A national mapping agency needs a VTOL fixed-wing long-range drone. Its two-person crews photograph river valleys and forest from small clearings with no runway, then drive to the next site. They need the reach of an aeroplane and the landing spot of a multicopter. The aircraft travels in pieces in a van and is rigged on the spot with simple hand tools. A hand-operated stop on the aircraft must halt all propellers whatever the autopilot does.

The agency buys by open tender on price and delivered performance. It keeps its present mapping camera and its chargers for six-cell lithium packs. Crews fly in dry weather from -10 to 40 °C, often after the aircraft has stood in the sun.

The maker is a small plastics and sheet-goods workshop. It has no laminators or lay-up room, and can spend about €80,000 on tools for the whole aircraft.

| Need | Target or limit |
|---|---|
| Wing span | 2.5 m |
| Take-off mass | 12 kg at most |
| Payload | up to 2.5 kg within that mass; a smaller battery is allowed |
| Cruise with the mapping camera | 90 min at 80 km/h |
| Hover in each flight | 3 min in total |
| Load factor, in flight and on landing | 3 g |
| Longest piece in transport | 1.3 m, propellers off |
| Rigging | 15 min, two people |
| Mapping camera | 62 x 62 x 48 mm, 260 g; lens 50 mm in diameter, 36 mm long, looking down |
| Batteries | six-cell packs; no circuit above 60 V |
| Yearly volume | 300 |
| Tender price | about €12,000 with one battery set, without camera |

---

**Ninety minutes rules out hovering**

I size everything at 12 kg, which is 118 N. Four 16-inch propellers have 0.52 m² of disc, so hovering takes 1.14 kW in theory and about 2.4 kW from the battery. Ninety minutes of that is 3.6 kWh, or over 14 kg of cells at 250 Wh/kg. A plain multicopter is out, and a wing must carry the cruise.

Tilting the lift motors forward would save the 0.4 kg of a separate drive. But a hover propeller with 137 mm of pitch advances only 20.6 m/s at 9,000 rpm, and 80 km/h is 22.2 m/s. I keep four fixed lift rotors and add a pusher with 203 mm of pitch. Nothing tilts.

**Placing five propellers round one wing**

The 2.5 m span gives about 0.61 m² of wing with the pod. At a lift coefficient of 1.3 it stalls near 56 km/h, well below the mapping speed.

The lift rotors stand on two booms under the wing. At the boom the chord is 278 mm, so rotor axes 840 mm apart leave over 70 mm between discs and wing at both edges. The pusher sits at the pod's stern, between the booms. With the booms 820 mm apart, its disc passes the rear lift discs by about 26 mm.

A tail on the pod would stand in the way of the pusher. An inverted V with a flat top bridges the booms instead, and its two ruddervators do the work of elevator and rudder.

**Two battery systems**

Cruise at a glide ratio of 11 takes 10.7 N × 22.2 m/s = 238 W, or about 355 W from the pack: 16 A at 22.2 V. The electronics add about 1 A. A 35 Ah six-cell pack, used to 80 %, lasts 28/17 = 1.65 h.

That pack can't also lift the aircraft. Hover would draw 110 A at 22.2 V, and its 3 C rating allows 105 A. Two 5 Ah packs in series give the rotors 44.4 V and need only 55 A. Fully charged they reach 50.4 V. At 80 % use they hover for 4.4 min.

**What each axis needs**

A lift rotor carries 29 N on average and 50 N at full thrust. At 6,500 rpm and a rotor efficiency of 0.65, average hover takes about 0.64 N m. The motor gives 0.65 rated and 1.15 peak; full thrust takes about 1.1. The front pair carries some 55 % of the weight, so it runs at 0.70 N m, 8 % above its rating, for those minutes. Its heating at 40 °C must be calculated before release, and a larger motor chosen if needed.

The pusher needs about 0.4 N m in cruise and has 0.8 rated.

At 80 km/h an aileron feels about 9.5 N at a third of its chord, so 0.19 N m. A 0.8 N m servo gives up to 0.8 × 25.5/16 = 1.27 N m through its linkage.

**Soft skins on a stiff skeleton**

Moulded carbon laminate would be lightest, but nobody here can lay it up. Vacuum-formed ABS suits the shop and the price: tools are cheap and 300 sets a year mean some 30 formings a working day. The wing skins are 0.8 mm thick and the pod and boom shells 1.0 mm, with 2° of draft towards the shells' parting. ABS is far too soft to carry the bending of wings and booms, so bought carbon does that.

At 3 g one wing panel lifts 159 N, centred 0.50 m out: 80 N m at the root. If the front spar alone takes it, a 20 x 17 mm carbon tube sees 80,000/375 = 213 MPa. A 12 mm rear tube stands 150 mm behind it. The front one slides 200 mm into each wing and the rear one 150 mm.

One rear rotor at full thrust twists the wing about the middle between its spars by 50 N × 0.44 m = 22 N m. Carbon sheets inside both skins make a torsion box from root to boom. A moulded foam lattice keeps the skins from buckling.

Each boom has four 4 x 2 mm carbon longerons. The rear rotor bends the boom by 50 N × 0.363 m = 18 N m at the wing bolt. Over 37 mm of height that is 26 MPa in the longerons. Milled aluminium motor plates are threaded on the upper two, so the thrust needn't pass through the ABS, and a 1 mm gap keeps their warm rims off the skin.

**Legs and camera bay**

The pusher's axis is 235 mm up and its radius 190.5 mm, which leaves 44 mm above the ground. Two bows of 4 mm 7075 strip form the legs. If one bow takes a whole 3 g landing, each foot carries 177 N. At the screw hole that gives 24.1 N m / 68 mm³ = 354 MPa, below the alloy's yield of about 500. At the hole's edge the elastic stress is nearly twice the 354 MPa, so the bow's life over many landings has to be worked out, and the strip thickened if it falls short.

The camera looks through a 58 mm port and its lens stays inside the belly. Four gel mounts of 6 N/mm tune it to about 47 Hz. While it takes pictures only the pusher turns, at 22.2/0.203 = 109 Hz or more.

**Pieces without tools of their own**

Bulkheads, ribs and floor are laser-cut plywood that locates the shells. Saddles, hard points and tail corners, which follow curved skins, are sintered PA12, and so are the servo lids with their posts: a few hundred of each don't repay injection moulds. Small metal pieces are cut, turned or milled from 6061.

Motors, propellers, controllers, servos, autopilot, radios and packs are bought.

**Wires that part with the wings**

One power plug and one eight-pin plug serve each wing. The tail couplings carry the ruddervator leads in three pins, so no tail plug can be forgotten. Cables run inside the booms and cross no moving joint. A latching button on the nose's left flank shorts all five throttle lines.

**Building and rigging**

The pod's frame is bonded first and the shells close round it. Each wing is built up on its lower skin and closed just before its aileron is hung. The lift controllers and servos sit on screwed lids. The pusher's controller is screwed to a bonded seat and can be reached once the equipment deck above it is out.

In the field the spars slide in, the plugs go on, and two knurled nuts inside the pod hold each wing. Two hand nuts hold the tail.

**Check against the brief**

The model doesn't yet have either move described below: its stop button is still on the nose, and its payload mount hasn't been moved forward.

- Span: met, 2.50 m.
- Take-off mass: to be tested. I budgeted 10.3 kg, but the piece-by-piece estimate with wire is 12.0 kg. The formed skins and their frame cost that margin and must get lighter before release.
- Payload: missed. At 12 kg, 2.5 kg of payload leaves room for only a small cruise pack in the nose, and the balance moves too far aft to fly. About 1 kg is the practical limit. Before release I have to ask the agency whether that will do; if not, the payload mount must first move forward to between the front spar and the front leg, with all packs ahead of it, and the balance be checked. The 205 mm cruise pack would then reach past the nose bulkhead, so that frame and the floor have to be redrawn too.
- Cruise: to be tested; 99 min estimated. The climb and a pack at -10 °C have yet to be counted in.
- Hover: to be tested; 4.4 min estimated.
- 3 g: to be tested. The spar's 213 MPa is about a fifth of what lengthwise carbon fibre in epoxy bears in compression; the legs' life at the screw holes is still to be worked out, and the bonded joints need a proof load.
- Longest piece: met. A wing with its boom measures 1.17 m both along the span and along the boom, against 1.3 m.
- Rigging: to be tested. The hatches and propellers still need a key.
- Camera: met, with 4 mm round the lens.
- Batteries: met, six-cell packs and 50.4 V at most against 60 V.
- Stop: missed; the circuit itself is to be tested. Seen from above, the button is about 130 mm from the nearest disc, too close for a reaching hand even from the nose. Before release it must move out towards a wing tip, over half a metre from every disc, and take over one of the signal plug's two ground pins. Out there the wing is at most 24 mm deep inside and the switch takes 18 mm, so its seat, and a way for its leads past the aileron servo and through the foam ribs, have to be worked out.
- Climate: to be tested. Pale paint and open cooling ports help, but the ports rule out rain. How ABS bonded to carbon stands the sun's heat is still to be calculated.
- Volume and price: not costed. Formed ABS, stock carbon tube and laser-cut plywood serve both, and the tool budget. Pieces and tools must be priced against €12,000 and €80,000 before release.

design.py (build123d, millimetres) builds the pieces and their assembly, and ends with product, the parts list, where each made piece names the folder of its shop programs. Its other words: bodies: what moves as one, the first standing still; joins: how the copies of a body hold; joints: a tree, each at 0 in the pose drawn; loops: pins that close a linkage; order: each copy with the way it comes from, and how far; show: about six seconds of the product at work; yearly: how many are made in a year; spec: the ratings, loads, sizes and flows of such a product; drives: what moves each axis; tools: tool points with their payload; balances: it walks, flies, swims or balances; harnesses: wires and cables with their ends, holds and runs, cut to length. Part 1 of 4:

FILE: design.py
"""Lift-plus-cruise VTOL survey drone: pod, two wings with rotor booms, and an inverted V-tail, rigged for flight."""
import math
from bisect import bisect
from collections import namedtuple
from functools import cache
from itertools import accumulate

from build123d import *


# x runs to the right wing, y forward from the wing root's leading edge, z up from the floor.
SPAN = 2500
ROOT_X = 100  # face on which wing and pod meet
BOOM_X = 410
AXIS_Z = 235  # thrust line and boom axes
WING_Z = 260  # the wing's flat underside
ROTOR_Y = (245, -595)
ROTOR_ANGLES = (-12, 51)
PUSHER_ANGLE = 48

SKIN = 0.8  # wing and tail
SHELL = 1.0  # pod and booms
GLUE = 0.1  # bond line
BUTT = 0.075  # from a shell's rim to the parting
SEAM = 0.5  # gap round hatches and lids
DRAFT = 2  # toward the parting of the shells
THICK_PLY, PLY, THIN_PLY = 8, 3, 2
PLATE, THIN_PLATE = 3, 2
PRINT_WALL = 0.9
CLEAR = {2: 2.4, 3: 3.4, 4: 4.5, 5: 5.5}  # clearance holes, ISO 273 medium
INSERT_LENGTH = {3: 6, 4: 6, 5: 8}
PILOT = 1.7  # for 2.2 tapping screws
WAVE, WAVE_GAP = 0.5, 0.55  # a DIN 137 washer drawn flat, and the gap it presses in

# Pod. Rows: y, half width, belly, back, fullness above and below the widest line
POD_ROWS = [(370, 7, 228, 242, 2, 2), (365, 17, 219, 249, 2, 2), (350, 33, 203, 260, 2.1, 2.1), (320, 51, 184, 272, 2.2, 2.3),
            (280, 65, 167, 283, 2.3, 2.6), (220, 79, 150, 293, 2.5, 3), (150, 88, 138, 301, 2.9, 3.4), (75, 92, 132, 306, 3.5, 3.6),
            (0, 93, 130, 308, 4.3, 3.6), (-100, 93, 130, 309, 5, 3.6), (-220, 91, 130, 307, 5, 3.6), (-300, 86, 132, 303, 4.6, 3.6),
            (-380, 75, 145, 297, 4.4, 3.2), (-450, 62, 165, 290, 3.8, 2.6), (-515, 47, 186, 280, 2.6, 2.2), (-560, 35, 200, 270, 2, 2)]
POD_STATIONS = [370, 367, 362, 355, 345, 332, 315, 295, 270, 240, 205, *range(165, -241, -45), -280, -320, -360, -400, -440, -475, -505, -535, -560]
NOSE_Y, STERN_Y = POD_ROWS[0][0], POD_ROWS[-1][0]
STUB_ROWS = [(ROOT_X, 1.8, 0), (45, 3.7, 45)]  # x, how far the stub stands round the root section, run-out behind it
STUB_BLEND = 3
NOSE_HATCH_Y, NOSE_HATCH_Z, NOSE_HATCH_SLOPE = -8, 291, 3
NOSE_SCREWS = [(52, 35), (-52, 35)]
TONGUE_Y, TONGUE_WIDTH, TONGUE_SLOPE = 276, 16, 20
HATCH_OUTLINE = [(72, -96), (72, -300), (67, -370), (50, -460)]  # right half of the main hatch
HATCH_CORNER = 22
HATCH_SCREW = (0, -435)
LATCHES = [(39, -85), (-39, -85)]
LATCH_D, LATCH_BAR, LATCH_REACH, LATCH_HIGH, LATCH_FLOOR = 20, 10, 24, 5, 2.5
FRICTION_WASHER, FRICTION_SQUEEZE = (7, 3.2, 1), 0.2
WASHER_D, WASHER_HIGH, WASHER_SLOT = 14, 2.4, (2, 1.2)
RIM_WALL, RIM_LAP, RIM_NUT_HOLE = 1.4, 7, 4.2
NOSE_WINDOW = [(31, TONGUE_Y - NOSE_HATCH_Y), (52, 222), (65, 160), (72, 90)]  # right half of the way through the nose rim
PROBE_D, PROBE_OUT, PROBE_IN = 6, 52, 30
BUSH_D, BUSH_LENGTH, BUSH_NOSE = 11.8, 10, 2.5
ANTENNA_Y, ANTENNA_LENGTH, SMA_HOLE = -420, 170, 6.5
STOP_AT, STOP_HOLE = (180, 215), 12.2  # y and z of the stop button on the left flank
STOP_BARREL, STOP_HEAD, STOP_BUTTON, STOP_TRAVEL, STOP_DEPTH, STOP_NUT = (12, 12), (14, 1.5), (9, 2.8), 1.5, 18, (14, 3)  # M12 x 0.75

# Inside the pod
FLOOR_Z = 157
FLOOR_TOP = FLOOR_Z + PLY
FLOOR_OUTLINE = [(44, 214), (59, 150), (59, -335), (42, -380)]
BULKHEADS = {"nose": (214, 196, 262), "spar": (-52, FLOOR_Z, None), "middle": (-281, FLOOR_Z, 280), "stern": (-480, 200, None)}  # y, sill, height of an open top
FRAME_WIDTH = 13
CRUISE_PACK, CRUISE_PACK_Y = (88, 205, 75), 107
LIFT_PACK, LIFT_PACK_Y = (44, 155, 48), 85
STRAP_Y, STRAP_WIDTH, STRAP_THICK = (58, 130), 20, 1.5
CAMERA_Y, CAMERA, LENS_D, LENS_LENGTH, PORT_D = -142, (62, 62, 48), 50, 36, 58
BEARER_Y = CAMERA_Y - PORT_D / 2 - 4
CAMERA_SCREWS = [(24, 24), (-24, -24)]
DAMPERS, DAMPER, DAMPER_THREAD = [(x, CAMERA_Y + y) for x in (44, -44) for y in (24, -24)], 10, 3.5
BOARD_THICK, SHORT_POST, TALL_POST = 1.6, 10, 40
POWER_BOARD, POWER_BOARD_HOLES = (58, 90), (48, 80)
LIFT_BOARD_AT, CRUISE_BOARD_AT = (30, -228), (-30, -228)
SIGNAL_BOARD, SIGNAL_BOARD_HOLES, SIGNAL_BOARD_AT = (88, 36), (78, 26), (0, -317)
PUSHER_ESC, PUSHER_ESC_Y, PUSHER_ESC_LUGS = (36, 62, 18), -395, (23, -23)
PUSHER_ESC_OUT, BELLY_SLOPE = 2, 14  # its finned face stands so far out of the belly, which rises at this angle
BELLY_WINDOW, ESC_SEAT, ESC_BOSS = (39, 64, 3), (56, 82, 10), (16, 9)  # the window keeps the skin clear of the warm case
FLOOR_NOTCH = (44, 58, 8)  # width, depth and radius of the way for the controller and its leads
DECK_Z = FLOOR_TOP + TALL_POST
DECK_TOP = DECK_Z + THIN_PLY
DECK_OUTLINE = [(58, -286), (58, -350), (53, -402), (30, -444)]
DECK_POSTS = [(52, -293), (-52, -293), (36, -372), (-36, -372)]
PAD, PAD_Y = (102, 58, 3), -370
AUTOPILOT = (39, 54, 17)
AUTOPILOT_PORTS = {"outputs": (10, 0, 20), "power": (6, -9, 11), "backup": (6, 9, 11), "radio": (4, -11, 2), "receiver": (3, 11, 2),
                   "camera": (4, -5, -7), "airspeed": (4, 10, -7), "GPS": (10, 0, -15)}  # pins, x, y
RADIO, RADIO_X, RADIO_SMA = (28, 54, 13), -36, (-5, 5)  # the socket's offset and length
RECEIVER, RECEIVER_X = (18, 34, 10), 36
GPS_Y, GPS_D, GPS_HIGH = -422, 50, 15
GPS_POSTS = [(31, GPS_Y), (-31, GPS_Y)]
AIRSPEED, AIRSPEED_Z, NIPPLE = (26, 10, 18), 182, 8
COLLAR_LAP, COLLAR_WALL, COLLAR_BOSS = 16, 2.5, 11  # of the firewall's collar
PUSHER_LEAD_RADIUS, FIREWALL_VENT = 20, 16
POD_STRIP = (16, 0.5)  # laps the seam from inside
COLLAR_Y = STERN_Y + PLATE + COLLAR_LAP
POD_STRIPS = {"Front belly": (CAMERA_Y + PORT_D / 2 + 1, 350, -1), "Rear belly": (PUSHER_ESC_Y + ESC_SEAT[1] / 2 + 1, CAMERA_Y - PORT_D / 2 - 1, -1),
              "Front back": (-75, -16, 1), "Rear back": (COLLAR_Y + 1, -466, 1),
              "Stern belly": (COLLAR_Y + 1, PUSHER_ESC_Y - ESC_SEAT[1] / 2, -1)}  # from, to, below or above the axis

LEG_Y = (75, -298)
LEG_Z, LEG_THICK, LEG_RADIUS, LEG_ANGLE = 128.5, 4, 20, 53
LEG_KNEE_X, FOOT_X = 56, 170
LEG_WIDTH, ANKLE_WIDTH, FOOT_D = 30, 20, 34
LEG_SCREW_X, SADDLE_X, LEG_NUT_Z = 24, 34, 148.5

# Wing, from its root's trailing edge. Clark Y in per cent of the chord, straight from 68
PANEL = SPAN / 2 - ROOT_X
TRAILING_Y = -310
CHORDS = [(0, 309), (200, 288), (400, 269), (600, 250), (800, 221), (900, 199), (1000, 170), (1070, 139), (1110, 110), (1135, 74), (1146, 40), (PANEL, 15)]
WING_STATIONS = [*range(0, 801, 100), 880, 950, 1005, 1045, 1075, 1098, 1115, 1127, 1136, 1142, 1146, 1148.5, PANEL]
FOIL_TOP = [(0, 3.5), (0.4, 4.6), (1.25, 5.5), (2.5, 6.45), (5, 7.85), (10, 9.6), (20, 11.3), (30, 11.7), (40, 11.3), (50, 10.3), (60, 8.8), (68, 7.2)]
FOIL_BOTTOM = [(0, 3.5), (0.4, 2.55), (1.25, 1.93), (2.5, 1.45), (5, 0.87), (10, 0.25), (16, 0)]
INCIDENCE = math.degrees(math.atan(FOIL_TOP[0][1] / 100))
WEDGE = math.degrees(math.atan(FOIL_TOP[-1][1] / (100 - FOIL_TOP[-1][0])))  # of all trailing edges
Spar = namedtuple("Spar", "d bore length y z")
FRONT_SPAR, REAR_SPAR = Spar(20, 17, 600, 230, 18), Spar(12, 10, 500, 80, 9)
SLEEVE_PLAY, SLEEVE_OVER = 0.2, 1  # on the spar's diameter
STUDS, STUD_HEAD = [(285, 14), (116, 12.5)], 2.8
KEEPER_D, KEEPER_HIGH = 18, 4.5
KNOB_D, KNOB_HIGH, KNOB_SHANK = 18, 7, (8, 22)  # the wing nuts' heads stand clear of the stubs
KNOB_PITCH, KNOB_THREAD, KNOB_CORE, KNOB_DRILL = 0.7, 14, 3.3, 17  # M4
POWER_PLUG_AT, POWER_PLUG, POWER_SOCKET_OUT = (189, 17.5), (23, 12), 18  # XT90
SIGNAL_PLUG_AT, SIGNAL_PLUG, SIGNAL_SOCKET_OUT = (150, 15), (22, 9), 6  # MPX, eight pins
PLUG_LENGTH, SOCKET_BACK, PLUG_GRIP = 20, 6, 0.06
WEB_FROM, WEB_TO = (PLY + 0.2, 213), (1050, 106)
WEB_SWEEP = math.degrees(math.atan2(WEB_TO[1] - WEB_FROM[1], WEB_TO[0] - WEB_FROM[0]))
CAP, CAP_LENGTH, CAP_TOP = (1, 6), 900, (35, 22.5)  # section, length, and height of the upper cap's ends
NOSE_RIB_X, SLEEVE_RIB_X, BOOM_RIB_X, NOSE_RIBS_END = 185, 138, 288, 260
BOOM_STATION = BOOM_X - ROOT_X
BOLT_Y = (230, 78)
BOLT_WELL, BOLT_SEAT = 12, 9
HARD_POINT_RIB = 3
DUCT_Y, DUCT_D = 150, 20  # the looms' way from wing to boom
DOUBLER, DOUBLER_Y = (297, 210, 0.3), 5  # carbon inside both skins: the torsion box from the boom to the root
DOUBLER_RELIEF = DOUBLER[2] + GLUE

# Wing core: a foam lattice, bonded to both skins, that keeps them from buckling, backs the leading edge and places the spar and ribs
CORE_WALL, CORE_RADIUS, CORE_DRAFT = 5, 3, 1
CORE_NOSE, CORE_SPAN = 11, (12, 1115)  # depth and ends of the bar in the leading edge
CORE_TAIL, CORE_TAIL_X = (22, 44), 445  # edges of the bar in the trailing edge, and the rib that it ends at
CORE_FRONT_WALL, CORE_TIP_RIB = 0.78, 14  # of the chord; width of the rib past the web's end
CORE_WALLS = [((CORE_SPAN[0], 244.5), (NOSE_RIB_X, 244.5)), ((SLEEVE_RIB_X, 95), (BOOM_RIB_X, 95)), ((SLEEVE_RIB_X, 130), (BOOM_RIB_X, 130)),
              ((314, 98), (556, 91)), ((345, 138), (466, 138)), ((556, 113), (1055, 82))]  # along the span
CORE_RIBS = [(100, 244, None), (218, 30, 131), (218, 192, None), (380, 30, 97), (CORE_TAIL_X, 30, None),
             *((x, 50, None) for x in (556, 700, 840, 985))]  # x, from y, to y or the leading edge
CORE_NOTCH = (118, 7)  # the servo lead's way through a rib

# Control surfaces: from, to, chord at both, and where the horn stands
Flap = namedtuple("Flap", "x0 x1 c0 c1 horn")
AILERON, RUDDERVATOR = Flap(452, 988, 67, 50, 530), Flap(11.5, 376.5, 52, 52, 300)
END_GAP, HINGE_GAP = 1.5, 0.8
HINGE_WIDTH, HINGE_THICK, COVE = 16, 0.5, 9
HORN_PIN, PIN_D = (-11, -23), 1.6  # from the hinge
ARM, ARM_THICK, LINK, CLEVIS_LENGTH, ROD_LENGTH = 16, 2, 61, 20, 35
SERVO, SERVO_AT, SERVO_RISE = (35.5, 30, 10), (-22.75, 7), 5.4  # case, its middle from the arm, axis above the skin
SERVO_LUGS, LUG_THICK = [(-14, -12), (-14, 26), (-44.5, 7)], 2
BAY_AT, BAY, LID, LID_THICK, BAY_FRAME = (-22, 7), (55, 47), (72, 52), 1, (82, 60)
LID_SCREW_PITCH = (63, 36)

# Boom, about its axis. Rows as for the pod; top and bottom are cut flat
BOOM_ROWS = [(286, 5, -5, 5, 2, 2), (283, 14, -14, 14, 2.2, 2.2), (275, 25, -23, 24, 3, 2.6), (262, 33, -28, 28, 3.5, 3), (245, 37, -29, 29, 3.5, 3),
             (215, 33, -29, 29, 3.4, 3), (175, 25, -28, 28, 3, 3), (130, 22.5, -28, 28, 3, 3), (-470, 22.5, -28, 28, 3, 3), (-520, 26, -28, 28, 3, 3),
             (-565, 34, -29, 29, 3.4, 3), (-595, 37, -29, 29, 3.5, 3), (-622, 33, -27, 28, 3.2, 2.8), (-650, 22, -21, 21, 2.4, 2.3),
             (-680, 16, -16, 16, 2, 2), (-710, 13.8, -13.8, 13.8, 2, 2), (-728, 13.8, -13.8, 13.8, 2, 2)]
BOOM_STATIONS = [[286, 284.7, 283, 280, 275, 269, 262, 254, 245, 236, 226, 215, 202, 188, 175, 160, 146, 136, 130], [130, -470],
                 [-470, -477, -487, -502, -520, -535, -550, -565, -576, -586, -595, -604, -613, -623, -636, -650, -665, -680, -692, -701, -707, -710], [-710, -728]]
BOOM_FLAT = WING_Z - AXIS_Z
TUBE_D, TUBE_BORE, TUBE_FROM = 25, 23, -612
LONGERON, LONGERON_PITCH = Spar(4, 2, 900, -181, 0), (31.8, 37)  # carbon, in the boom's four corners from motor to motor
BOOM_STRIP, BOOM_STRIP_Y = (12, 0.5), (-684, 275)  # laps the boom's seams from inside
FORMER_AT, FORMER_WINDOW = 23, (20, 15)  # from a motor's axis
TUBE_SOCKET_END, TUBE_SOCKET_WALL, GUSSET, RAIL_WIDTH = -662, 1.4, 2.5, 6.4
MOTOR_PLATE_D, MOTOR_RIB, MOTOR_GAP = 50, (32, 10), 1  # the ribs' length and depth, and the gap to the skin
VENT_D, LEAD_HOLE, LEAD_RADIUS = 34, 12, 16
LIFT_ESC, LIFT_ESC_Y = (25, 67, 12), (95, -435)
ESC_WINDOW, ESC_SCREW_PITCH = (18, 44), 56
ESC_BAY, ESC_LID, ESC_LID_PITCH, ANCHOR = (26, 120), (28, 140), (12, 130), (20, 8, 5.5)
BOOM_FRAME_LENGTH = 16

# Coupling, measured aft from the socket's front
COUPLING_Y = -850
SOCKET_LENGTH, SOCKET_D, SOCKET_NECK_D, SOCKET_COLLAR = 38, 34, 29, (10, 26)
TUBE_SEAT, CONTACT_D, CONTACT_SEAT, SPIGOT_D, SPIGOT_NOSE = 18, 21, 5.5, 24, 14
COUPLING_THREAD, COUPLING_PITCH, RELIEF_D, RELIEF = 30, 1.5, 27, 3  # M30 x 1.5
FLANGE_D, FLANGE, SPIGOT_LENGTH, SPIGOT_PLAY = 28, 3, 72, 0.06
KEY_D, KEY_LENGTH, KEY_AT, KEYWAY = 2, 6, 7, (9, 3)  # the key is in its way 4 before the contacts meet
CONTACT_LENGTH, CONTACT_PIN, CONTACT_CIRCLE = 12, (2, 4.5), 8
CONTACT_GAP = 0.5  # between the inserts: the nut clamps the spigot's flange alone
GRUB_AT, GRUB_LENGTH = 21, 8  # M3: clocks and keeps the boom's contacts
NUT_D, NUT_LENGTH, NUT_DEPTH, NUT_FLUTES, FLUTE_D, FLUTE_DEPTH = 37, 24, 14.5, 12, 6, 1
NUT_RECESS_D, NUT_BORE, NUT_TAPER = 30.4, 25.3, 3
LEAD_IN = 0.5

# Tail, from its trailing edge
TAIL_TRAILING_Y, TAIL_CHORD, TAIL_HALF, TAIL_NOSE, TAIL_BLEND = -1110, 181, 8, 38, 180
KNEE_X, FIN_ANGLE, TAIL_GAP = 103, 40, 3
FIN_LENGTH = (BOOM_X - KNEE_X) / math.cos(math.radians(FIN_ANGLE))
TAIL_Z = AXIS_Z + FIN_LENGTH * math.sin(math.radians(FIN_ANGLE))
FIN_FROM, FIN_TO = RUDDERVATOR.x0 - END_GAP, RUDDERVATOR.x1 + END_GAP
FIN_LAP, FIN_RIB_X, FIN_NOSE = 8, 170, 12
FIN_SPAR = Spar(8, 6, 390, 151, 0)
FIN_SOCKET = (FIN_SPAR.length - FIN_TO + FIN_FROM) / 2
JOINER, JOINER_Y = Spar(6, 4, 100, 0, 0), (152, 88)
TAIL_LOCK, TAIL_TONGUE = (14, 127), (16, 7)
THUMB_HEAD, THUMB_GROOVES = (16, 3.5), 46  # DIN 653 M4
TIP_ROWS = [(194, 14.5, -14.5, 14.5, 2, 2), (160, 14.5, -14.5, 14.5, 2, 2), (120, 14, -12.5, 12.5, 2, 2), (80, 13.5, -10.5, 10.5, 2, 2),
            (40, 12.5, -7, 7, 2, 2), (15, 10.5, -3.8, 3.8, 2, 2), (-2, 5, -1.5, 1.5, 2, 2)]
TIP_STATIONS = [194, 178, 160, 140, 120, 100, 80, 60, 42, 28, 16, 6, -2]

# Motors and propellers
Motor = namedtuple("Motor", "d high stator stack base_d base_high circle screw shaft bearing_d bearing_high seat_d")
LIFT_MOTOR = Motor(58, 29, 50, 12, 49, 4, 25, 3, 6, 15, 5, 20)
PUSHER_MOTOR = Motor(50, 48, 41, 22, 46, 6, 30, 4, 6, 15, 5, 22)
POLES, SLOTS, AIR_GAP, SEAT_HIGH, CAP_HIGH = 14, 12, 0.3, 3, 3
HUB_D, HUB_HIGH, HUB_PITCH, HUB_PILOT, CLAMP_THICK = 22, 6, 12, 4, 2
PUSHER_HUB_D, PUSHER_HUB_HIGH, PUSHER_SHAFT, PUSHER_STUD = 26, 13, 8, 24
SPINNER_D, SPINNER_TIP_D, SPINNER_LENGTH = 20, 5, 27
SPINNER_PITCH, SPINNER_THREAD, SPINNER_CORE, SPINNER_DRILL, TOMMY_D, TOMMY_AT = 1.25, 12, 6.8, 16, 3, 21
CROSS_RADIUS, CROSS_ARM, CROSS_THICK, SHAFT_WAY = 28.5, 10, 4, 12
# Blades: radius, chord, thickness
LIFT_BLADE, LIFT_PITCH = [(9.5, 10, 4.6), (20, 19, 4.2), (38, 31, 3.6), (62, 42, 3.2), (95, 40, 2.8), (135, 33, 2.2), (175, 24, 1.6), (196, 19, 1.2), (203, 10, 0.8)], 137
PUSHER_BLADE, PUSHER_PITCH = [(10, 13, 8), (22, 17, 7), (42, 24, 5.5), (70, 32, 4.5), (100, 33, 3.6), (135, 27, 2.6), (165, 19, 1.8), (184, 12, 1.2), (190.5, 6, 0.8)], 203

# Standard parts: head diameter, head height, key
CAP_HEADS = {2: (3.8, 2, 1.5), 3: (5.5, 3, 2.5), 5: (8.5, 5, 4)}
BUTTON_HEADS = {3: (5.7, 1.65, 2), 4: (7.6, 2.2, 2.5)}
SUNK_HEADS = {3: (6.72, 1.86, 2), 4: (8.96, 2.48, 2.5)}
FLATS = {2: 4, 3: 5.5, 4: 7}  # nuts and standoffs
LOCK_NUTS = {3: (2.4, 4), 4: (3.2, 5)}  # height of the hexagon, and over the nylon
POCKET_PLAY = 0.15  # round a hexagon in a printed pocket

FAR = 400  # past any piece's edge
ON = (Align.CENTER, Align.CENTER, Align.MIN)
UNDER = (Align.CENTER, Align.CENTER, Align.MAX)

# Frames of the right-hand modules
WING = Pos(ROOT_X, TRAILING_Y, WING_Z + SKIN)
CHORD = Rot(INCIDENCE, 0, 0)  # the parting of the wing's skins
BOOM = Pos(BOOM_X, 0, AXIS_Z)
AFT = Rot(90, 0, 0)  # turns z aft
OUTWARD = Location(Plane.YZ)  # turns z outboard
OVER = Rot(180, 0, 0)
COUPLING = Pos(BOOM_X, COUPLING_Y, AXIS_Z) * AFT
TAIL = Pos(0, TAIL_TRAILING_Y, TAIL_Z)
KNEE = Pos(KNEE_X, 0, 0) * Rot(0, FIN_ANGLE, 0)
FIN = TAIL * KNEE
NOSE_HATCH = Pos(0, NOSE_HATCH_Y, NOSE_HATCH_Z) * Rot(-NOSE_HATCH_SLOPE, 0, 0)
STERN = Pos(0, STERN_Y, AXIS_Z) * AFT
FLAP_FRAME = {AILERON: Rot(WEDGE, 0, 0), RUDDERVATOR: Rot(WEDGE / 2, 0, 0)}  # under the upper skin
MOTOR_LEAD = Rot(0, 0, 45) * Pos(LEAD_RADIUS, 0, 0) * Rot(180, 0, 90)  # where the phases leave a motor's base
PUSHER_LEAD = Rot(0, 0, 45) * Pos(PUSHER_LEAD_RADIUS, 0, 0) * Rot(180, 0, 90)
SERVO_SOCKET = Pos(SERVO_AT[0] - SERVO[0] / 2, -2, 0) * OUTWARD * OVER
PROBE_NIPPLES = [Pos(0, 0, -PROBE_IN), Pos(0, 0, 6 - PROBE_IN) * Rot(45, 0, 0)]  # total and static pressure
BAY_FLOOR = {AILERON: GLUE, RUDDERVATOR: -TAIL_HALF}


# ---------------------------------------------------------------- lines of the airframe

def tan(degrees):
    return math.tan(math.radians(degrees))


def between(rows, at):
    """The row at a station, on curves that pass through the given rows and never overshoot them."""
    rows = sorted(rows)
    k = min(max(bisect([r[0] for r in rows], at) - 1, 0), len(rows) - 2)

    def rate(i):
        return [(v - u) / (rows[i + 1][0] - rows[i][0]) for u, v in zip(rows[i], rows[i + 1])]

    def slope(i):
        if i in (0, len(rows) - 1):
            return rate(min(i, len(rows) - 2))
        g, h = rows[i][0] - rows[i - 1][0], rows[i + 1][0] - rows[i][0]
        return [3 * (g + h) / ((2 * h + g) / p + (h + 2 * g) / q) if p * q > 0 else 0 for p, q in zip(rate(i - 1), rate(i))]

    step = rows[k + 1][0] - rows[k][0]
    t = (at - rows[k][0]) / step
    return [(1 + 2 * t) * (1 - t) ** 2 * a + t * (1 - t) ** 2 * step * p + t * t * (3 - 2 * t) * b + t * t * (t - 1) * step * q
            for a, b, p, q in zip(rows[k], rows[k + 1], slope(k), slope(k + 1))]


Hull = namedtuple("Hull", "rows mid side_draft top_draft start")
POD_HULL, BOOM_HULL, TIP_HULL = Hull(POD_ROWS, AXIS_Z, 0, DRAFT, 0), Hull(BOOM_ROWS, 0, DRAFT, 0, 0), Hull(TIP_ROWS, 0, 0, 0, 1)


def hull_point(hull, y, turn):
    _, wide, belly, back, above, below = between(hull.rows, y)
    c, s = math.cos(turn), math.sin(turn)
    high, n = (back - hull.mid, above) if s > 0 else (hull.mid - belly, below)
    reach = (abs(c) ** n + abs(s) ** n) ** (-1 / n)
    u, v = reach * c, reach * s
    return Vector(u * (wide - tan(hull.side_draft) * high * abs(v)), y, hull.mid + v * (high - tan(hull.top_draft) * wide * abs(u)))


def hull_points(hull, y, inset=0, count=32):
    """Round the hull at y, inset square to its surface."""
    points = []
    for k in range(count):
        turn = math.pi * (1 + (2 * k + hull.start) / count)
        along = hull_point(hull, y + 0.2, turn) - hull_point(hull, y - 0.2, turn)
        normal = along.cross(hull_point(hull, y, turn + 0.01) - hull_point(hull, y, turn - 0.01)).normalized()
        points.append(hull_point(hull, y, turn) - Vector(normal.X, 0, normal.Z) * (inset / (1 - normal.Y ** 2)))
    return points


def hull_ring(hull, y, inset=0):
    points = hull_points(hull, y, inset)
    return Wire(Edge.make_spline(points, periodic=True, parameters=list(range(len(points) + 1))))


def boom_ring(y, inset):
    """In two arcs that meet at the parting."""
    points = hull_points(BOOM_HULL, y, inset)
    half = len(points) // 2
    arcs = [(points[:half + 1], -1), (points[half:] + points[:1], 1)]
    rise = Vector(0, 0, points[-1].Z - points[1].Z) / 2
    return Wire([Edge.make_spline(arc, [rise * way, rise * -way], parameters=list(range(half + 1)), scale=False) for arc, way in arcs])


@cache
def pod_body(inset=0):
    return Solid.make_loft([hull_ring(POD_HULL, y, inset) for y in POD_STATIONS])


@cache
def boom_body(inset=0):
    with BuildPart() as body:
        for stations in BOOM_STATIONS:  # front nacelle, beam, rear nacelle, neck
            add(Solid.make_loft([boom_ring(y, inset) for y in stations if y <= BOOM_ROWS[0][0] - inset]))
        Box(FAR, 4 * FAR, 2 * (BOOM_FLAT - inset), mode=Mode.INTERSECT)
    return body.part


def hull_section(hull, y, thick, inset):
    """What fits the hull from y to y + thick, as a flat face in x and height."""
    faces = [Face(hull_ring(hull, at, inset)).moved(AFT.inverse() * Pos(0, -at, 0)) for at in (y, y + thick)]
    return min(faces, key=lambda face: face.area)


@cache
def on_pod(x, y, z=FAR, way=(0, 0, -1)):
    """The seat where a line meets the pod's skin, z pointing out."""
    start = Vector(x, y, z)
    point, normal = min(pod_body().find_intersection_points(Axis(start, way)), key=lambda hit: (hit[0] - start).length)
    return Location(Plane(point, Vector(0, 1, 0).cross(normal), normal))


def foil_side(chord, table, out):
    """Points along one side of the wing section from nose to trailing edge, and the curve through all but the last."""
    way = 1 if table is FOIL_TOP else -1
    points = [Vector(chord * (1 - u / 100), chord * v / 100) for u, v in table] + [Vector(0, 0)]
    first, last = Vector(0, way), -points[-2].normalized()
    inner = [((b - a) / (b - a).length ** 2 + (c - b) / (c - b).length ** 2).normalized() for a, b, c in zip(points, points[1:], points[2:-1])]
    run = [0, *accumulate((b - a).length for a, b in zip(points, points[1:-1]))]
    points = [p + Vector(t.Y, -t.X) * (way * out) for p, t in zip(points, [first, *inner, last, last])]
    return points, Edge.make_spline(points[:-1], [first * run[-1], last * run[-1]], parameters=[round(r / run[-1], 6) for r in run], scale=False)


def chord_at(x):
    return between(CHORDS, x)[1]


def wing_section(x, out=0, run_out=0):
    """The room between the wing's skins at x; grown by out, with a round trailing edge, it is the stub's section."""
    (top, upper), (bottom, lower) = (foil_side(chord_at(x), table, out) for table in (FOIL_TOP, FOIL_BOTTOM))
    if out <= 0:
        end = Vector(-out / tan(WEDGE / 2), -out)
        return Face(Wire([upper, Edge.make_line(top[-2], end), Edge.make_line(end, bottom[-2]), lower]))
    a, b, c = (p - Vector(run_out, 0) for p in (top[-1], Vector(-out, 0), bottom[-1]))
    return Face(Wire([upper, Edge.make_line(top[-2], a), Edge.make_three_point_arc(a, b, c), Edge.make_line(c, bottom[-2]), lower]))


def wing_room(stations, inset):
    return Solid.make_loft([Pos(x, 0, 0) * OUTWARD * wing_section(x + SKIN / 2, -inset).outer_wire() for x in stations])


def wing_height(x, y):
    return chord_at(x) * between(FOIL_TOP, 100 * (1 - y / chord_at(x)))[1] / 100


def skin_section(x, table):
    """One wing skin's section at x, about the parting."""
    inner, inside = foil_side(chord_at(min(x + SKIN / 2, PANEL)), table, 0)
    outer, outside = foil_side(chord_at(x), table, SKIN)
    end = Vector(-SKIN, -SKIN * tan(INCIDENCE))
    rim = Wire.make_polygon([inner[-2], inner[-1], end, outer[-1] + end, outer[-2]], close=False)
    return CHORD.inverse() * Pos(x, 0, 0) * OUTWARD * Wire([inside, *rim.edges(), outside, Edge.make_line(outer[0], inner[0])])


def pod_with_stub(inset=0):
    with BuildPart() as body:
        add(pod_body(inset))
        add(Solid.make_loft([Pos(x - ROOT_X - inset, 0, 0) * WING * OUTWARD * wing_section(0, out - inset, run_out).outer_wire()
                             for x, out, run_out in STUB_ROWS], ruled=True))
        fillet([edge for edge in body.edges() if STUB_ROWS[1][0] < edge.bounding_box().max.X < ROOT_X - STUB_BLEND], STUB_BLEND + inset)
    return body.part


def tail_section(out=0):
    """The room between the tail's skins, grown by out."""
    slope, half = tan(WEDGE / 2), TAIL_HALF + out
    end = -out if out > 0 else (0.3 - out) / slope
    with BuildSketch() as section:
        with BuildLine():
            FilletPolyline((end, out + end * slope), (TAIL_HALF / slope, half), (TAIL_CHORD - TAIL_NOSE, half), radius=TAIL_BLEND + out)
            mirror(about=Plane.XZ)
            Line((end, out + end * slope), (end, -out - end * slope))
            add(Pos(TAIL_CHORD - TAIL_NOSE, 0) * Edge.make_ellipse(TAIL_NOSE + out, half, start_angle=-90, end_angle=90))
        make_face()
    return section.face()


def wall_section(outside, inside):
    """Half the section of a turned piece, from its (diameter, z) corners."""
    with BuildSketch(Plane.XZ) as wall:
        Polygon(*((d / 2, z) for d, z in outside + inside[::-1]), align=None)
    return wall.sketch


def both_sides(half):
    return [*half, *((-x, y) for x, y in reversed(half))][::-1]


def hatch_outline(grow=0, front=HATCH_OUTLINE[0][1], back=HATCH_OUTLINE[-1][1]):
    with BuildSketch() as outline:
        (x0, _), _, (x2, y2), (x3, y3) = HATCH_OUTLINE
        Polygon(*both_sides([(x0, front), *HATCH_OUTLINE[1:3], (x2 + (x3 - x2) * (back - y2) / (y3 - y2), back)]), align=None)
        rows = outline.vertices().group_by(Axis.Y)
        fillet(rows[1] + rows[2], 12 * HATCH_CORNER)
        rows = outline.vertices().group_by(Axis.Y)
        fillet(rows[0] + rows[-1], HATCH_CORNER)
        if grow:
            offset(amount=grow)
    return outline.face()


@cache
def nose_opening():
    """The nose hatch's rim seen from above, with its seam."""
    with BuildPart():
        rim = section(pod_body(), Plane(NOSE_HATCH)).face().outer_wire()
    fine = sorted((p for p in rim.positions([k / 600 for k in range(600)]) if p.X > 6 and p.Y > NOSE_HATCH_Y - 60), key=lambda p: -p.Y)
    half = [Vector(p.X, p.Y) for p in fine[:24:4] + fine[24::8]]
    points = half[::-1] + [Vector(-p.X, p.Y) for p in half]
    points = [b + (c - a).normalized().cross(Vector(0, 0, SEAM)) for a, b, c in zip(points, points[1:], points[2:])]
    with BuildSketch() as opening:
        with BuildLine():
            Spline(*points)
            Line(points[-1], points[0])
        make_face()
        split(bisect_by=Plane.ZX.offset(NOSE_HATCH_Y - SEAM))
        fillet(opening.vertices().group_by(Axis.Y)[0], 3 * SEAM)
    return opening.face()


def flap_chord(flap, x):
    return flap.c0 + (flap.c1 - flap.c0) * (x - flap.x0) / (flap.x1 - flap.x0)


def hinge_frame(flap):
    """On the hinge line at the horn, x along the line, in the control surface's frame."""
    return Pos(flap.horn, flap_chord(flap, flap.horn), -HINGE_THICK / 2) * Rot(0, 0, math.degrees(math.atan2(flap.c1 - flap.c0, flap.x1 - flap.x0)))


Linkage = namedtuple("Linkage", "hinge pin servo bay link")


@cache
def linkage(flap):
    """Where hinge, horn pin, servo, servo bay and pushrod lie in the wing or fin. All pins are parallel to the hinge."""
    hinge = FLAP_FRAME[flap] * hinge_frame(flap)
    axis, pin = hinge.x_axis.direction, (hinge * Pos(0, *HORN_PIN)).position
    ahead = Vector(0, 0, 1).cross(axis).normalized()
    up = axis.cross(ahead)
    rise = BAY_FLOOR[flap] + SERVO_RISE - ARM - pin.Z
    eye = pin + up * rise + ahead * math.sqrt(LINK ** 2 - rise ** 2)
    shaft = eye + up * ARM
    return Linkage(hinge, hinge * Pos(0, *HORN_PIN), Location(Plane(shaft, axis, up)),
                   Location(Plane((shaft.X, shaft.Y, BAY_FLOOR[flap]), ahead.cross(Vector(0, 0, 1)), (0, 0, 1))),
                   Location(Plane(eye, axis, pin - eye)))


def upright(a, b):
    """The frame of a plate that stands on the line from a to b: x along it, y up."""
    way = (Vector(b) - Vector(a)).normalized()
    return Location(Plane(a, way, way.cross(Vector(0, 0, 1))))


def web_y(x):
    return WEB_FROM[1] + (x - WEB_FROM[0]) * tan(WEB_SWEEP)


def cove_y(flap, x):
    """The rear spar's aft face."""
    return (FLAP_FRAME[flap] * Pos(x, flap_chord(flap, x) + COVE, 0)).position.Y


def opposite(place, across="x"):
    """The left-hand place of a right-hand piece that is mirrored, or symmetric, across one of its own axes."""
    def flip(v, name):
        return Vector(-v.X, v.Y, v.Z) * (-1 if name == across else 1)
    return Location(Plane(flip(place.position, ""), flip(place.x_axis.direction, "x"), flip(place.z_axis.direction, "z")))


def pair(*places, across="x"):
    return [*places, *(opposite(place, across) for place in places)]


def plate_pair(place, thick):
    """Right and left places of a flat piece."""
    return [place, opposite(place * Pos(0, 0, thick), "z")]


def mirrored(piece):
    with BuildPart() as left:
        add(mirror(piece, Plane.YZ, mode=Mode.PRIVATE))
    return left.part


# ---------------------------------------------------------------- pod

def root_holes(spar_over, plug_over):
    """What crosses the wing root: spars, studs and plugs."""
    with BuildSketch() as holes:
        for spar in (FRONT_SPAR, REAR_SPAR):
            with Locations((spar.y, spar.z)):
                Circle((spar.d + SLEEVE_OVER + spar_over) / 2)
        with Locations(*STUDS):
            Circle(CLEAR[4] / 2)
        for at, (wide, high) in ((POWER_PLUG_AT, POWER_PLUG), (SIGNAL_PLUG_AT, SIGNAL_PLUG)):
            with Locations(at):
                RectangleRounded(wide + plug_over, high + plug_over, 2.5 + plug_over / 2)
    return holes.sketch


def belly_window():
    """For the pusher's controller"""
    with BuildSketch() as window:
        with Locations((0, PUSHER_ESC_Y)):
            RectangleRounded(*BELLY_WINDOW)
    return window.sketch


@cache
def make_right_pod_half():
    with BuildPart() as half:
        add(pod_with_stub())
        add(pod_with_stub(SHELL), mode=Mode.SUBTRACT)
        split(bisect_by=Plane.YZ.offset(BUTT))
        with BuildSketch(Plane.XY.offset(WING_Z)):
            add([nose_opening(), hatch_outline(SEAM)])
        extrude(amount=FAR, mode=Mode.SUBTRACT)
        with BuildSketch(Plane(WING * OUTWARD)):
            add(root_holes(2 * GLUE, 0.4))
        extrude(amount=PLY, both=True, mode=Mode.SUBTRACT)
        with BuildSketch():
            with Locations((0, CAMERA_Y)):
                Circle(PORT_D / 2)  # camera port and cooling inlet
            add(belly_window())
            with Locations(*((LEG_SCREW_X, y) for y in LEG_Y)):
                Circle(CLEAR[4] / 2)
        extrude(amount=DECK_Z, mode=Mode.SUBTRACT)
        with Locations(Pos(0, NOSE_Y, AXIS_Z) * AFT):
            Cylinder(BUSH_D / 2 + GLUE / 2, BUSH_LENGTH, mode=Mode.SUBTRACT)
        with Locations(on_pod(*LATCHES[0])):
            Cylinder(CLEAR[3] / 2, 6 * SHELL, mode=Mode.SUBTRACT)
    return half.part


def antenna_seat():
    return on_pod(-FAR, ANTENNA_Y, AXIS_Z, (1, 0, 0))


def stop_seat():
    return on_pod(-FAR, *STOP_AT, (1, 0, 0))


def make_left_pod_half():
    with BuildPart() as half:
        add(mirrored(make_right_pod_half()))
        with Locations(antenna_seat()):
            Cylinder(SMA_HOLE / 2, 6 * SHELL, mode=Mode.SUBTRACT)
        with Locations(stop_seat()):
            Cylinder(STOP_HOLE / 2, 6 * SHELL, mode=Mode.SUBTRACT)
    return half.part


def make_nose_hatch():
    into = NOSE_HATCH.inverse()
    with BuildPart() as hatch:
        add(into * pod_body())
        Box(FAR, FAR, FAR, align=(Align.CENTER, Align.MIN, Align.MIN), mode=Mode.INTERSECT)
        add(into * pod_body(SHELL), mode=Mode.SUBTRACT)
        with Locations(*(into * on_pod(*at) for at in NOSE_SCREWS)):
            Cylinder(CLEAR[3] / 2, 6 * SHELL, mode=Mode.SUBTRACT)
    return hatch.part


def make_main_hatch():
    with BuildPart() as hatch:
        with BuildSketch(Plane.XY.offset(WING_Z)):
            add(hatch_outline())
        extrude(amount=FAR)
        add(pod_body(), mode=Mode.INTERSECT)
        add(pod_body(SHELL), mode=Mode.SUBTRACT)
        with Locations(on_pod(*HATCH_SCREW)):
            Cylinder(CLEAR[3] / 2, 6 * SHELL, mode=Mode.SUBTRACT)
    return hatch.part


def nose_rim_opening():
    """Leaves an ear for each hatch screw."""
    ear_x, ear_y = NOSE_SCREWS[0][0] - 6, NOSE_SCREWS[0][1] - NOSE_HATCH_Y + 8
    with BuildSketch() as opening:
        Polygon(*both_sides([*NOSE_WINDOW, (NOSE_WINDOW[-1][0], ear_y), (ear_x, ear_y), (ear_x, RIM_LAP)]), align=None)
        fillet(opening.vertices(), RIM_LAP)
    return opening.face()


def make_nose_rim():
    """The ledge under the nose hatch's seam"""
    into = NOSE_HATCH.inverse()
    with BuildPart() as rim:
        with Locations((0, -RIM_LAP, -RIM_LAP)):
            Box(FAR, FAR, FAR, align=(Align.CENTER, Align.MIN, Align.MIN))
        add(into * pod_body(SHELL + GLUE), mode=Mode.INTERSECT)
        add(into * pod_body(SHELL + GLUE + RIM_WALL), mode=Mode.SUBTRACT)
        extrude(nose_rim_opening(), FAR, both=True, mode=Mode.SUBTRACT)
        with Locations(*(into * on_pod(*at) for at in NOSE_SCREWS)):
            Cylinder(RIM_NUT_HOLE / 2, 8 * SHELL, mode=Mode.SUBTRACT)
    return rim.part


def main_rim_outline():
    with BuildSketch() as outline:
        add(hatch_outline(RIM_LAP - 2, front=LATCHES[0][1] + 4))
        add(hatch_outline(-RIM_LAP, back=HATCH_SCREW[1]), mode=Mode.SUBTRACT)
    return outline.face()


def make_main_rim():
    """The ledge under the main hatch's seam"""
    with BuildPart() as rim:
        extrude(Pos(0, 0, WING_Z) * main_rim_outline(), FAR, dir=(0, 0, 1))
        add(pod_body(SHELL + GLUE), mode=Mode.INTERSECT)
        add(pod_body(SHELL + GLUE + RIM_WALL), mode=Mode.SUBTRACT)
        with Locations(*(on_pod(*at) for at in (*LATCHES, HATCH_SCREW))):
            Cylinder(RIM_NUT_HOLE / 2, 8 * SHELL, mode=Mode.SUBTRACT)
    return rim.part


def make_hatch_tongue():
    """Hooks the nose hatch's front under its rim"""
    under = on_pod(TONGUE_WIDTH / 2, TONGUE_Y).position.Z - SHELL - RIM_WALL - 0.5
    drop = tan(TONGUE_SLOPE)
    with BuildPart() as tongue:
        with BuildSketch(Plane.YZ):
            with Locations((TONGUE_Y, under)):
                Polygon((-24, 4), (-4, -1), (6, -6 * drop - 1.6), (6, -6 * drop), (-1, drop), (-1, 12), (-24, 12), align=None)
        extrude(amount=TONGUE_WIDTH / 2, both=True)
        add(pod_body(SHELL + GLUE), mode=Mode.INTERSECT)
    return tongue.part


def make_latch():
    with BuildPart() as latch:
        Cone(LATCH_D / 2, LATCH_D / 2 - 1.5, LATCH_FLOOR, align=ON)
        with BuildSketch():
            with Locations((0, (LATCH_D / 2 + 2 - LATCH_REACH) / 2)):
                SlotOverall(LATCH_D / 2 + 2 + LATCH_REACH, LATCH_BAR, rotation=90)
        extrude(amount=LATCH_HIGH)
        fillet(latch.edges().group_by(Axis.Z)[-1], 1)
        with Locations((0, 0, LATCH_HIGH)):
            CounterBoreHole(CLEAR[3] / 2, 3.75, LATCH_HIGH - LATCH_FLOOR)
    return latch.part


WASHER_OUTSIDE = [(WASHER_D, 0), (WASHER_D, 0.8), (9, WASHER_HIGH)]


def make_hatch_washer():
    with BuildPart() as washer:
        revolve(wall_section(WASHER_OUTSIDE, [(0, 0), (0, WASHER_HIGH)]), Axis.Z)
        with Locations((0, 0, WASHER_HIGH)):
            CounterSinkHole(CLEAR[3] / 2, SUNK_HEADS[3][0] / 2, counter_sink_angle=90)
            for turn in (45, -45):
                Box(2 * WASHER_D, *WASHER_SLOT, rotation=(0, 0, turn), align=UNDER, mode=Mode.SUBTRACT)
    return washer.part


def frame_outline(y):
    """What fits the pod at y, notched for the seam strips."""
    with BuildSketch() as outline:
        add(hull_section(POD_HULL, y, PLY, SHELL + GLUE))
        Rectangle(POD_STRIP[0] + 1, 2 * FAR, mode=Mode.SUBTRACT)
        add(hull_section(POD_HULL, y, PLY, SHELL + POD_STRIP[1] + 2 * GLUE))
    return outline.face()


def bulkhead(name):
    """A plywood frame across the pod, open at the top under a hatch"""
    y, sill, top = BULKHEADS[name]
    with BuildSketch() as window:
        add(hull_section(POD_HULL, y, PLY, FRAME_WIDTH))
        split(bisect_by=Plane.ZX.offset(sill))
    with BuildPart() as frame:
        with BuildSketch():
            add(frame_outline(y))
            add(window.sketch, mode=Mode.SUBTRACT)
            if top:
                split(bisect_by=Plane.ZX.offset(top), keep=Keep.BOTTOM)
        extrude(amount=PLY, dir=(0, 0, 1))
    return frame.part


def make_nose_bulkhead():
    return bulkhead("nose")


def make_spar_bulkhead():
    return bulkhead("spar")


def make_middle_bulkhead():
    return bulkhead("middle")


def make_stern_bulkhead():
    return bulkhead("stern")


def make_floor_bearer():
    """Props the floor between the payload and the power boards"""
    with BuildPart() as bearer:
        with BuildSketch():
            add(frame_outline(BEARER_Y - PLY))
            split(bisect_by=Plane.ZX.offset(FLOOR_Z), keep=Keep.BOTTOM)
        extrude(amount=PLY, dir=(0, 0, 1))
    return bearer.part


def corners(at, pitch):
    return [(at[0] + i * pitch[0] / 2, at[1] + j * pitch[1] / 2) for i in (1, -1) for j in (1, -1)]


LID_SCREWS = corners(BAY_AT, LID_SCREW_PITCH)
POWER_POSTS = corners(LIFT_BOARD_AT, POWER_BOARD_HOLES) + corners(CRUISE_BOARD_AT, POWER_BOARD_HOLES)
SIGNAL_POSTS = corners(SIGNAL_BOARD_AT, SIGNAL_BOARD_HOLES)


def make_floor():
    """Battery tray and equipment floor; the long strap slots let the packs shift for balance"""
    with BuildPart() as floor:
        with BuildSketch():
            Polygon(*both_sides(FLOOR_OUTLINE), align=None)
            with Locations(*((side * (CRUISE_PACK[0] + STRAP_THICK) / 2, y) for side in (1, -1) for y in STRAP_Y)):
                SlotOverall(2 * STRAP_WIDTH, 4, rotation=90, mode=Mode.SUBTRACT)
            with Locations((0, 175), (0, 117), (0, 35), (0, -20), (0, -80), (0, -228)):
                RectangleRounded(60, 40, 10, mode=Mode.SUBTRACT)
            with Locations((0, CAMERA_Y)):
                Circle(PORT_D / 2 + 2, mode=Mode.SUBTRACT)
            with Locations(*DAMPERS, *POWER_POSTS, *DECK_POSTS):
                Circle(CLEAR[3] / 2, mode=Mode.SUBTRACT)
            with Locations((0, FLOOR_OUTLINE[-1][1])):
                RectangleRounded(FLOOR_NOTCH[0], 2 * FLOOR_NOTCH[1], FLOOR_NOTCH[2], mode=Mode.SUBTRACT)
        extrude(amount=PLY)
    return floor.part


# The pusher's controller hangs by its lugs along the belly, z pointing out
ESC_PLACE = Pos(0, PUSHER_ESC_Y, between(POD_ROWS, PUSHER_ESC_Y)[2]) * Rot(-BELLY_SLOPE, 180, 0) * Pos(0, 0, PUSHER_ESC_OUT - PUSHER_ESC[2])


def make_controller_seat():
    """Frames the belly's window, laps the seam there, and holds the pusher's controller with its fins in the airflow"""
    into = ESC_PLACE.inverse()
    with BuildPart() as seat:
        with BuildSketch(Plane.XY.offset(LUG_THICK)):
            RectangleRounded(*ESC_SEAT)
        extrude(amount=PUSHER_ESC[2])
        add(into * pod_body(SHELL + GLUE + RIM_WALL), mode=Mode.SUBTRACT)
        with BuildSketch(Plane.XY.offset(LUG_THICK)):
            with Locations(*((x, 0) for x in PUSHER_ESC_LUGS)):
                SlotOverall(*ESC_BOSS, rotation=90)
        extrude(amount=PUSHER_ESC[2])
        with Locations(*((x, 0, LUG_THICK) for x in PUSHER_ESC_LUGS)):
            Cylinder(2, INSERT_LENGTH[3] + 2, align=ON, mode=Mode.SUBTRACT)  # for an M3 insert
        Box(PUSHER_ESC[0] + 2 * SEAM, PUSHER_ESC[1] + 2 * SEAM, FAR, mode=Mode.SUBTRACT)
        add(into * pod_body(SHELL + GLUE), mode=Mode.INTERSECT)
    return seat.part


def make_camera_plate():
    with BuildPart() as plate:
        with BuildSketch():
            RectangleRounded(2 * DAMPERS[0][0] + 14, CAMERA[1] + 12, 6)
            Circle(LENS_D / 2 + 1, mode=Mode.SUBTRACT)
            with Locations(*CAMERA_SCREWS, *((x, y - CAMERA_Y) for x, y in DAMPERS)):
                Circle(CLEAR[3] / 2, mode=Mode.SUBTRACT)
        extrude(amount=PLY)
    return plate.part


def make_deck():
    with BuildPart() as deck:
        with BuildSketch() as outline:
            Polygon(*both_sides(DECK_OUTLINE), align=None)
            fillet(outline.vertices(), 4)
            with Locations(SIGNAL_BOARD_AT):
                RectangleRounded(60, 24, 6, mode=Mode.SUBTRACT)
            with Locations(*DECK_POSTS, *SIGNAL_POSTS, *GPS_POSTS):
                Circle(CLEAR[3] / 2, mode=Mode.SUBTRACT)
        extrude(amount=THIN_PLY)
    return deck.part


def make_damping_pad():
    with BuildPart() as pad:
        with BuildSketch():
            RectangleRounded(*PAD[:2], 4)
            with Locations(*((x, y - PAD_Y) for x, y in DECK_POSTS[2:])):
                Circle(4, mode=Mode.SUBTRACT)
        extrude(amount=PAD[2])
    return pad.part


def make_gps_plate():
    with BuildPart() as plate:
        with BuildSketch():
            Circle(GPS_D / 2 - 3)
            SlotCenterToCenter(2 * GPS_POSTS[0][0], 14)
            with Locations(*((x, 0) for x, _ in GPS_POSTS)):
                Circle(CLEAR[3] / 2, mode=Mode.SUBTRACT)
        extrude(amount=THIN_PLY)
    return plate.part


def make_root_plate():
    """Backs the stub's face and carries sleeves, sockets and wing nuts"""
    with BuildPart() as plate:
        with BuildSketch():
            add(wing_section(0, STUB_ROWS[0][1] - SHELL - 3 * GLUE))
            split(bisect_by=Plane.YZ.offset(REAR_SPAR.y / 2))
            add(root_holes(GLUE, 2 * GLUE), mode=Mode.SUBTRACT)
        extrude(amount=PLY, dir=(0, 0, 1))
    return plate.part


def make_firewall():
    with BuildPart() as wall:
        with BuildSketch():
            with Locations((0, -AXIS_Z)):
                add(hull_section(POD_HULL, STERN_Y, PLATE, SHELL + GLUE))
            Circle(SHAFT_WAY / 2, mode=Mode.SUBTRACT)
            with PolarLocations(CROSS_RADIUS, 4):
                Circle(CLEAR[3] / 2, mode=Mode.SUBTRACT)
            with PolarLocations(PUSHER_LEAD_RADIUS, 4, 45):
                Circle(FIREWALL_VENT / 2, mode=Mode.SUBTRACT)  # motor leads and cooling outlet
        extrude(amount=PLATE, dir=(0, 0, 1))
    return wall.part

def make_firewall_collar():
    """Laps the stern's inside, takes the thrust from the firewall and keeps its nuts from turning"""
    into = (STERN * Pos(0, 0, -PLATE)).inverse()
    with BuildPart() as collar:
        Box(FAR, FAR, COLLAR_LAP, align=UNDER)
        add(into * pod_body(SHELL + GLUE + COLLAR_WALL), mode=Mode.SUBTRACT)
        with BuildSketch():
            with PolarLocations(CROSS_RADIUS + COLLAR_BOSS / 2, 4):
                SlotCenterToCenter(COLLAR_BOSS, COLLAR_BOSS)
            with PolarLocations(CROSS_RADIUS, 4):
                Circle(CLEAR[3] / 2, mode=Mode.SUBTRACT)
        extrude(amount=-COLLAR_LAP)
        with BuildSketch():
            with PolarLocations(CROSS_RADIUS, 4):
                RegularPolygon(FLATS[3] / 2 + POCKET_PLAY, 6, major_radius=False)
        extrude(amount=-LOCK_NUTS[3][1] - POCKET_PLAY, mode=Mode.SUBTRACT)
        add(into * pod_body(SHELL + GLUE), mode=Mode.INTERSECT)
    return collar.part


def make_cross_mount():
    with BuildPart() as cross:
        with BuildSketch():
            for turn in (0, 90):
                SlotCenterToCenter(2 * CROSS_RADIUS, CROSS_ARM, rotation=turn)
                SlotCenterToCenter(PUSHER_MOTOR.circle, CROSS_ARM + 6, rotation=turn)
            Circle(SHAFT_WAY / 2, mode=Mode.SUBTRACT)
            with PolarLocations(CROSS_RADIUS, 4):
                Circle(CLEAR[3] / 2, mode=Mode.SUBTRACT)
        extrude(amount=CROSS_THICK)
        with Locations((0, 0, CROSS_THICK)), PolarLocations(PUSHER_MOTOR.circle / 2, 4):
            CounterSinkHole(CLEAR[4] / 2, SUNK_HEADS[4][0] / 2, counter_sink_angle=90)
    return cross.part


def make_spinner():
    with BuildPart() as spinner:
        with BuildSketch(Plane.XZ):
            with BuildLine():
                Polyline((0, SPINNER_LENGTH), (0, 0), (SPINNER_D / 2, 0), (SPINNER_D / 2, SPINNER_THREAD))
                TangentArc((SPINNER_D / 2, SPINNER_THREAD), (SPINNER_TIP_D / 2, SPINNER_LENGTH), tangent=(0, 1))
                Line((SPINNER_TIP_D / 2, SPINNER_LENGTH), (0, SPINNER_LENGTH))
            make_face()
        revolve(axis=Axis.Z)
        Cylinder(PUSHER_SHAFT / 2, SPINNER_THREAD, align=ON, mode=Mode.SUBTRACT)  # M8 left hand: the propeller's drag tightens it
        Cylinder(SPINNER_CORE / 2, SPINNER_DRILL, align=ON, mode=Mode.SUBTRACT)
        with Locations(Pos(0, 0, TOMMY_AT) * OUTWARD):
            Cylinder(TOMMY_D / 2, SPINNER_D, mode=Mode.SUBTRACT)  # for a tommy bar
    return spinner.part


BUSH_OUTSIDE = [(BUSH_D - 1, -BUSH_LENGTH), (BUSH_D, LEAD_IN - BUSH_LENGTH), (BUSH_D, 0), (2 * POD_ROWS[0][1], 0), (2 * POD_ROWS[0][1], 0.8), (PROBE_D + 2, BUSH_NOSE)]


def make_probe_bush():
    with BuildPart() as bush:
        revolve(wall_section(BUSH_OUTSIDE, [(PROBE_D + GLUE, -BUSH_LENGTH), (PROBE_D + GLUE, BUSH_NOSE)]), Axis.Z)
    return bush.part


LEG_ANKLE_X = LEG_KNEE_X + (LEG_Z - LEG_THICK) / tan(LEG_ANGLE)
LEG_BEND = (LEG_RADIUS + LEG_THICK / 2) * tan(LEG_ANGLE / 2)  # from a corner of the centre line to the bend's end


def leg_outline(knee, ankle, foot):
    with BuildSketch() as outline:
        side = [(knee, LEG_WIDTH / 2), (ankle, ANKLE_WIDTH / 2), (foot, ANKLE_WIDTH / 2)]
        Polygon(*both_sides(side + [(x, -y) for x, y in reversed(side)]), align=None)
        with GridLocations(2 * foot, 0, 2, 1):
            Circle(FOOT_D / 2)
        with GridLocations(2 * LEG_SCREW_X, 0, 2, 1):
            Circle(CLEAR[4] / 2, mode=Mode.SUBTRACT)
    return outline.sketch


def make_leg_bow():
    high, low = LEG_Z - LEG_THICK / 2, LEG_THICK / 2
    run = LEG_BEND * math.cos(math.radians(LEG_ANGLE))
    with BuildPart() as bow:
        with BuildSketch(Plane.XZ):
            with BuildLine():
                FilletPolyline((-FAR, low), (-LEG_ANKLE_X, low), (-LEG_KNEE_X, high), (LEG_KNEE_X, high), (LEG_ANKLE_X, low), (FAR, low),
                               radius=LEG_RADIUS + LEG_THICK / 2)
                offset(amount=LEG_THICK / 2)
            make_face()
        extrude(amount=FOOT_D, both=True)
        extrude(leg_outline(LEG_KNEE_X + run, LEG_ANKLE_X - run, FOOT_X), FAR, both=True, mode=Mode.INTERSECT)
    return bow.part


def leg_saddle(y):
    """Seats a flat bow under the round belly"""
    with BuildPart() as saddle:
        with BuildSketch(Plane.XY.offset(LEG_Z)):
            with Locations((0, y)):
                RectangleRounded(2 * SADDLE_X, LEG_WIDTH, 5)
                RectangleRounded(LEG_SCREW_X + 8, LEG_WIDTH - 10, 4, mode=Mode.SUBTRACT)
                with GridLocations(2 * LEG_SCREW_X, 0, 2, 1):
                    Circle(CLEAR[4] / 2, mode=Mode.SUBTRACT)
        extrude(amount=20)
        add(pod_body(-GLUE / 2), mode=Mode.SUBTRACT)
    return saddle.part


def leg_hard_point(y):
    """Spreads a leg's load into the belly and props the floor"""
    with BuildPart() as groove:
        with Locations((0, y, LEG_Z)):
            Box(POD_STRIP[0] + 1, LEG_WIDTH, FLOOR_Z - LEG_Z, align=ON)
        add(pod_body(SHELL + POD_STRIP[1] + 2 * GLUE), mode=Mode.SUBTRACT)
    with BuildPart() as point:
        with Locations((0, y, LEG_Z)):
            Box(100, LEG_WIDTH - 4, FLOOR_Z - LEG_Z, align=ON)
        add(pod_body(SHELL + POD_STRIP[1] + RIM_WALL), mode=Mode.SUBTRACT)
        with Locations((0, y, LEG_Z)):
            Box(100, 2, FLOOR_Z - LEG_Z, align=ON)
            with GridLocations(2 * LEG_SCREW_X, 0, 2, 1):
                Cylinder(7, FLOOR_Z - LEG_Z, align=ON)
                Cylinder(CLEAR[4] / 2, FLOOR_Z - LEG_Z, align=ON, mode=Mode.SUBTRACT)
        with BuildSketch(Plane.XY.offset(LEG_NUT_Z)):
            with Locations((LEG_SCREW_X, y), (-LEG_SCREW_X, y)):
                RegularPolygon(FLATS[4] / 2 + POCKET_PLAY, 6, major_radius=False)  # the floor shuts the nuts in
        extrude(amount=FLOOR_Z - LEG_NUT_Z, mode=Mode.SUBTRACT)
        add(pod_body(SHELL + GLUE / 2), mode=Mode.INTERSECT)
        add(groove.part, mode=Mode.SUBTRACT)
    return point.part


def make_front_leg_saddle():
    return leg_saddle(LEG_Y[0])


def make_rear_leg_saddle():
    return leg_saddle(LEG_Y[1])


def make_front_leg_hard_point():
    return leg_hard_point(LEG_Y[0])


def make_rear_leg_hard_point():
    return leg_hard_point(LEG_Y[1])


def bare_board(size, pitch):
    with BuildPart() as board:
        with BuildSketch():
            RectangleRounded(*size, 3)
            with GridLocations(*pitch, 2, 2):
                Circle(1.6, mode=Mode.SUBTRACT)
        extrude(amount=BOARD_THICK)
    return board.part


def make_lift_board():
    return bare_board(POWER_BOARD, POWER_BOARD_HOLES)


def make_cruise_board():
    return bare_board(POWER_BOARD, POWER_BOARD_HOLES)


def make_signal_board():
    return bare_board(SIGNAL_BOARD, SIGNAL_BOARD_HOLES)


# ---------------------------------------------------------------- wing

def aileron_notch(top):
    """What is cut from a wing skin for the aileron, seen square to the parting."""
    def edge(x):
        at = (FLAP_FRAME[AILERON] * Pos(x, flap_chord(AILERON, x) + HINGE_GAP / 2, 0)).position
        return x, (CHORD.inverse() * Pos(x, at.Y, at.Z * top)).position.Y + (not top)
    x0, x1 = AILERON.x0 - END_GAP, AILERON.x1 + END_GAP
    with BuildSketch() as notch:
        Polygon((x0, -10), (x1, -10), edge(x1), edge(x0), align=None)
        fillet(notch.vertices(), END_GAP)
    return notch.face()


def skin_spot(y, top=False):
    """A place on the boom's line, seen square to the parting."""
    return BOOM_STATION, (CHORD.inverse() * Pos(0, y, wing_height(BOOM_STATION, y) * top)).position.Y


def lid_opening(place):
    with BuildSketch() as opening:
        at = (place * Pos(*BAY_AT)).position
        with Locations((at.X, at.Y)):
            RectangleRounded(LID[0] + 2 * SEAM, LID[1] + 2 * SEAM, 4 + SEAM, rotation=place.orientation.Z)
    return opening.face()


def wing_openings(top):
    with BuildSketch() as openings:
        with Locations(*(skin_spot(y, top) for y in BOLT_Y)):
            Circle((BOLT_WELL if top else CLEAR[5]) / 2)
        if not top:
            with Locations(skin_spot(DUCT_Y)):
                Circle(DUCT_D / 2)
            add(lid_opening(CHORD.inverse() * linkage(AILERON).bay))
    return openings.sketch


def wing_skin(top):
    with BuildPart() as skin:
        add(Solid.make_loft([skin_section(x, FOIL_TOP if top else FOIL_BOTTOM) for x in WING_STATIONS]))
        extrude(CHORD.inverse() * Pos(PANEL, 0, 0) * OUTWARD * wing_section(PANEL, SKIN / 2), 1.5 * SKIN, dir=(-1, 0, 0))
        split(bisect_by=Plane.XY.offset(BUTT if top else -BUTT), keep=Keep.TOP if top else Keep.BOTTOM)
        with BuildSketch():
            add([aileron_notch(top), wing_openings(top)])
        extrude(amount=40, both=True, mode=Mode.SUBTRACT)
    return skin.part


@cache
def make_right_wing_top():
    return wing_skin(True)


@cache
def make_right_wing_bottom():
    return wing_skin(False)


def make_left_wing_top():
    return mirrored(make_right_wing_top())


def make_left_wing_bottom():
    return mirrored(make_right_wing_bottom())


def rib_outline(x, thick, y0=8, y1=FAR):
    with BuildSketch() as outline:
        add(wing_section(x + thick, -GLUE))
        if x < DOUBLER[0]:
            Rectangle(2 * (DOUBLER_Y + DOUBLER[1] + GLUE), FAR, mode=Mode.SUBTRACT)
            add(wing_section(x + thick, -GLUE - DOUBLER_RELIEF))
        with Locations((y0, 0)):
            Rectangle(y1 - y0, FAR, align=(Align.MIN, Align.CENTER), mode=Mode.INTERSECT)
    return outline.face()


def behind_web(x):
    return web_y(x) - PLY / 2 - GLUE / 2
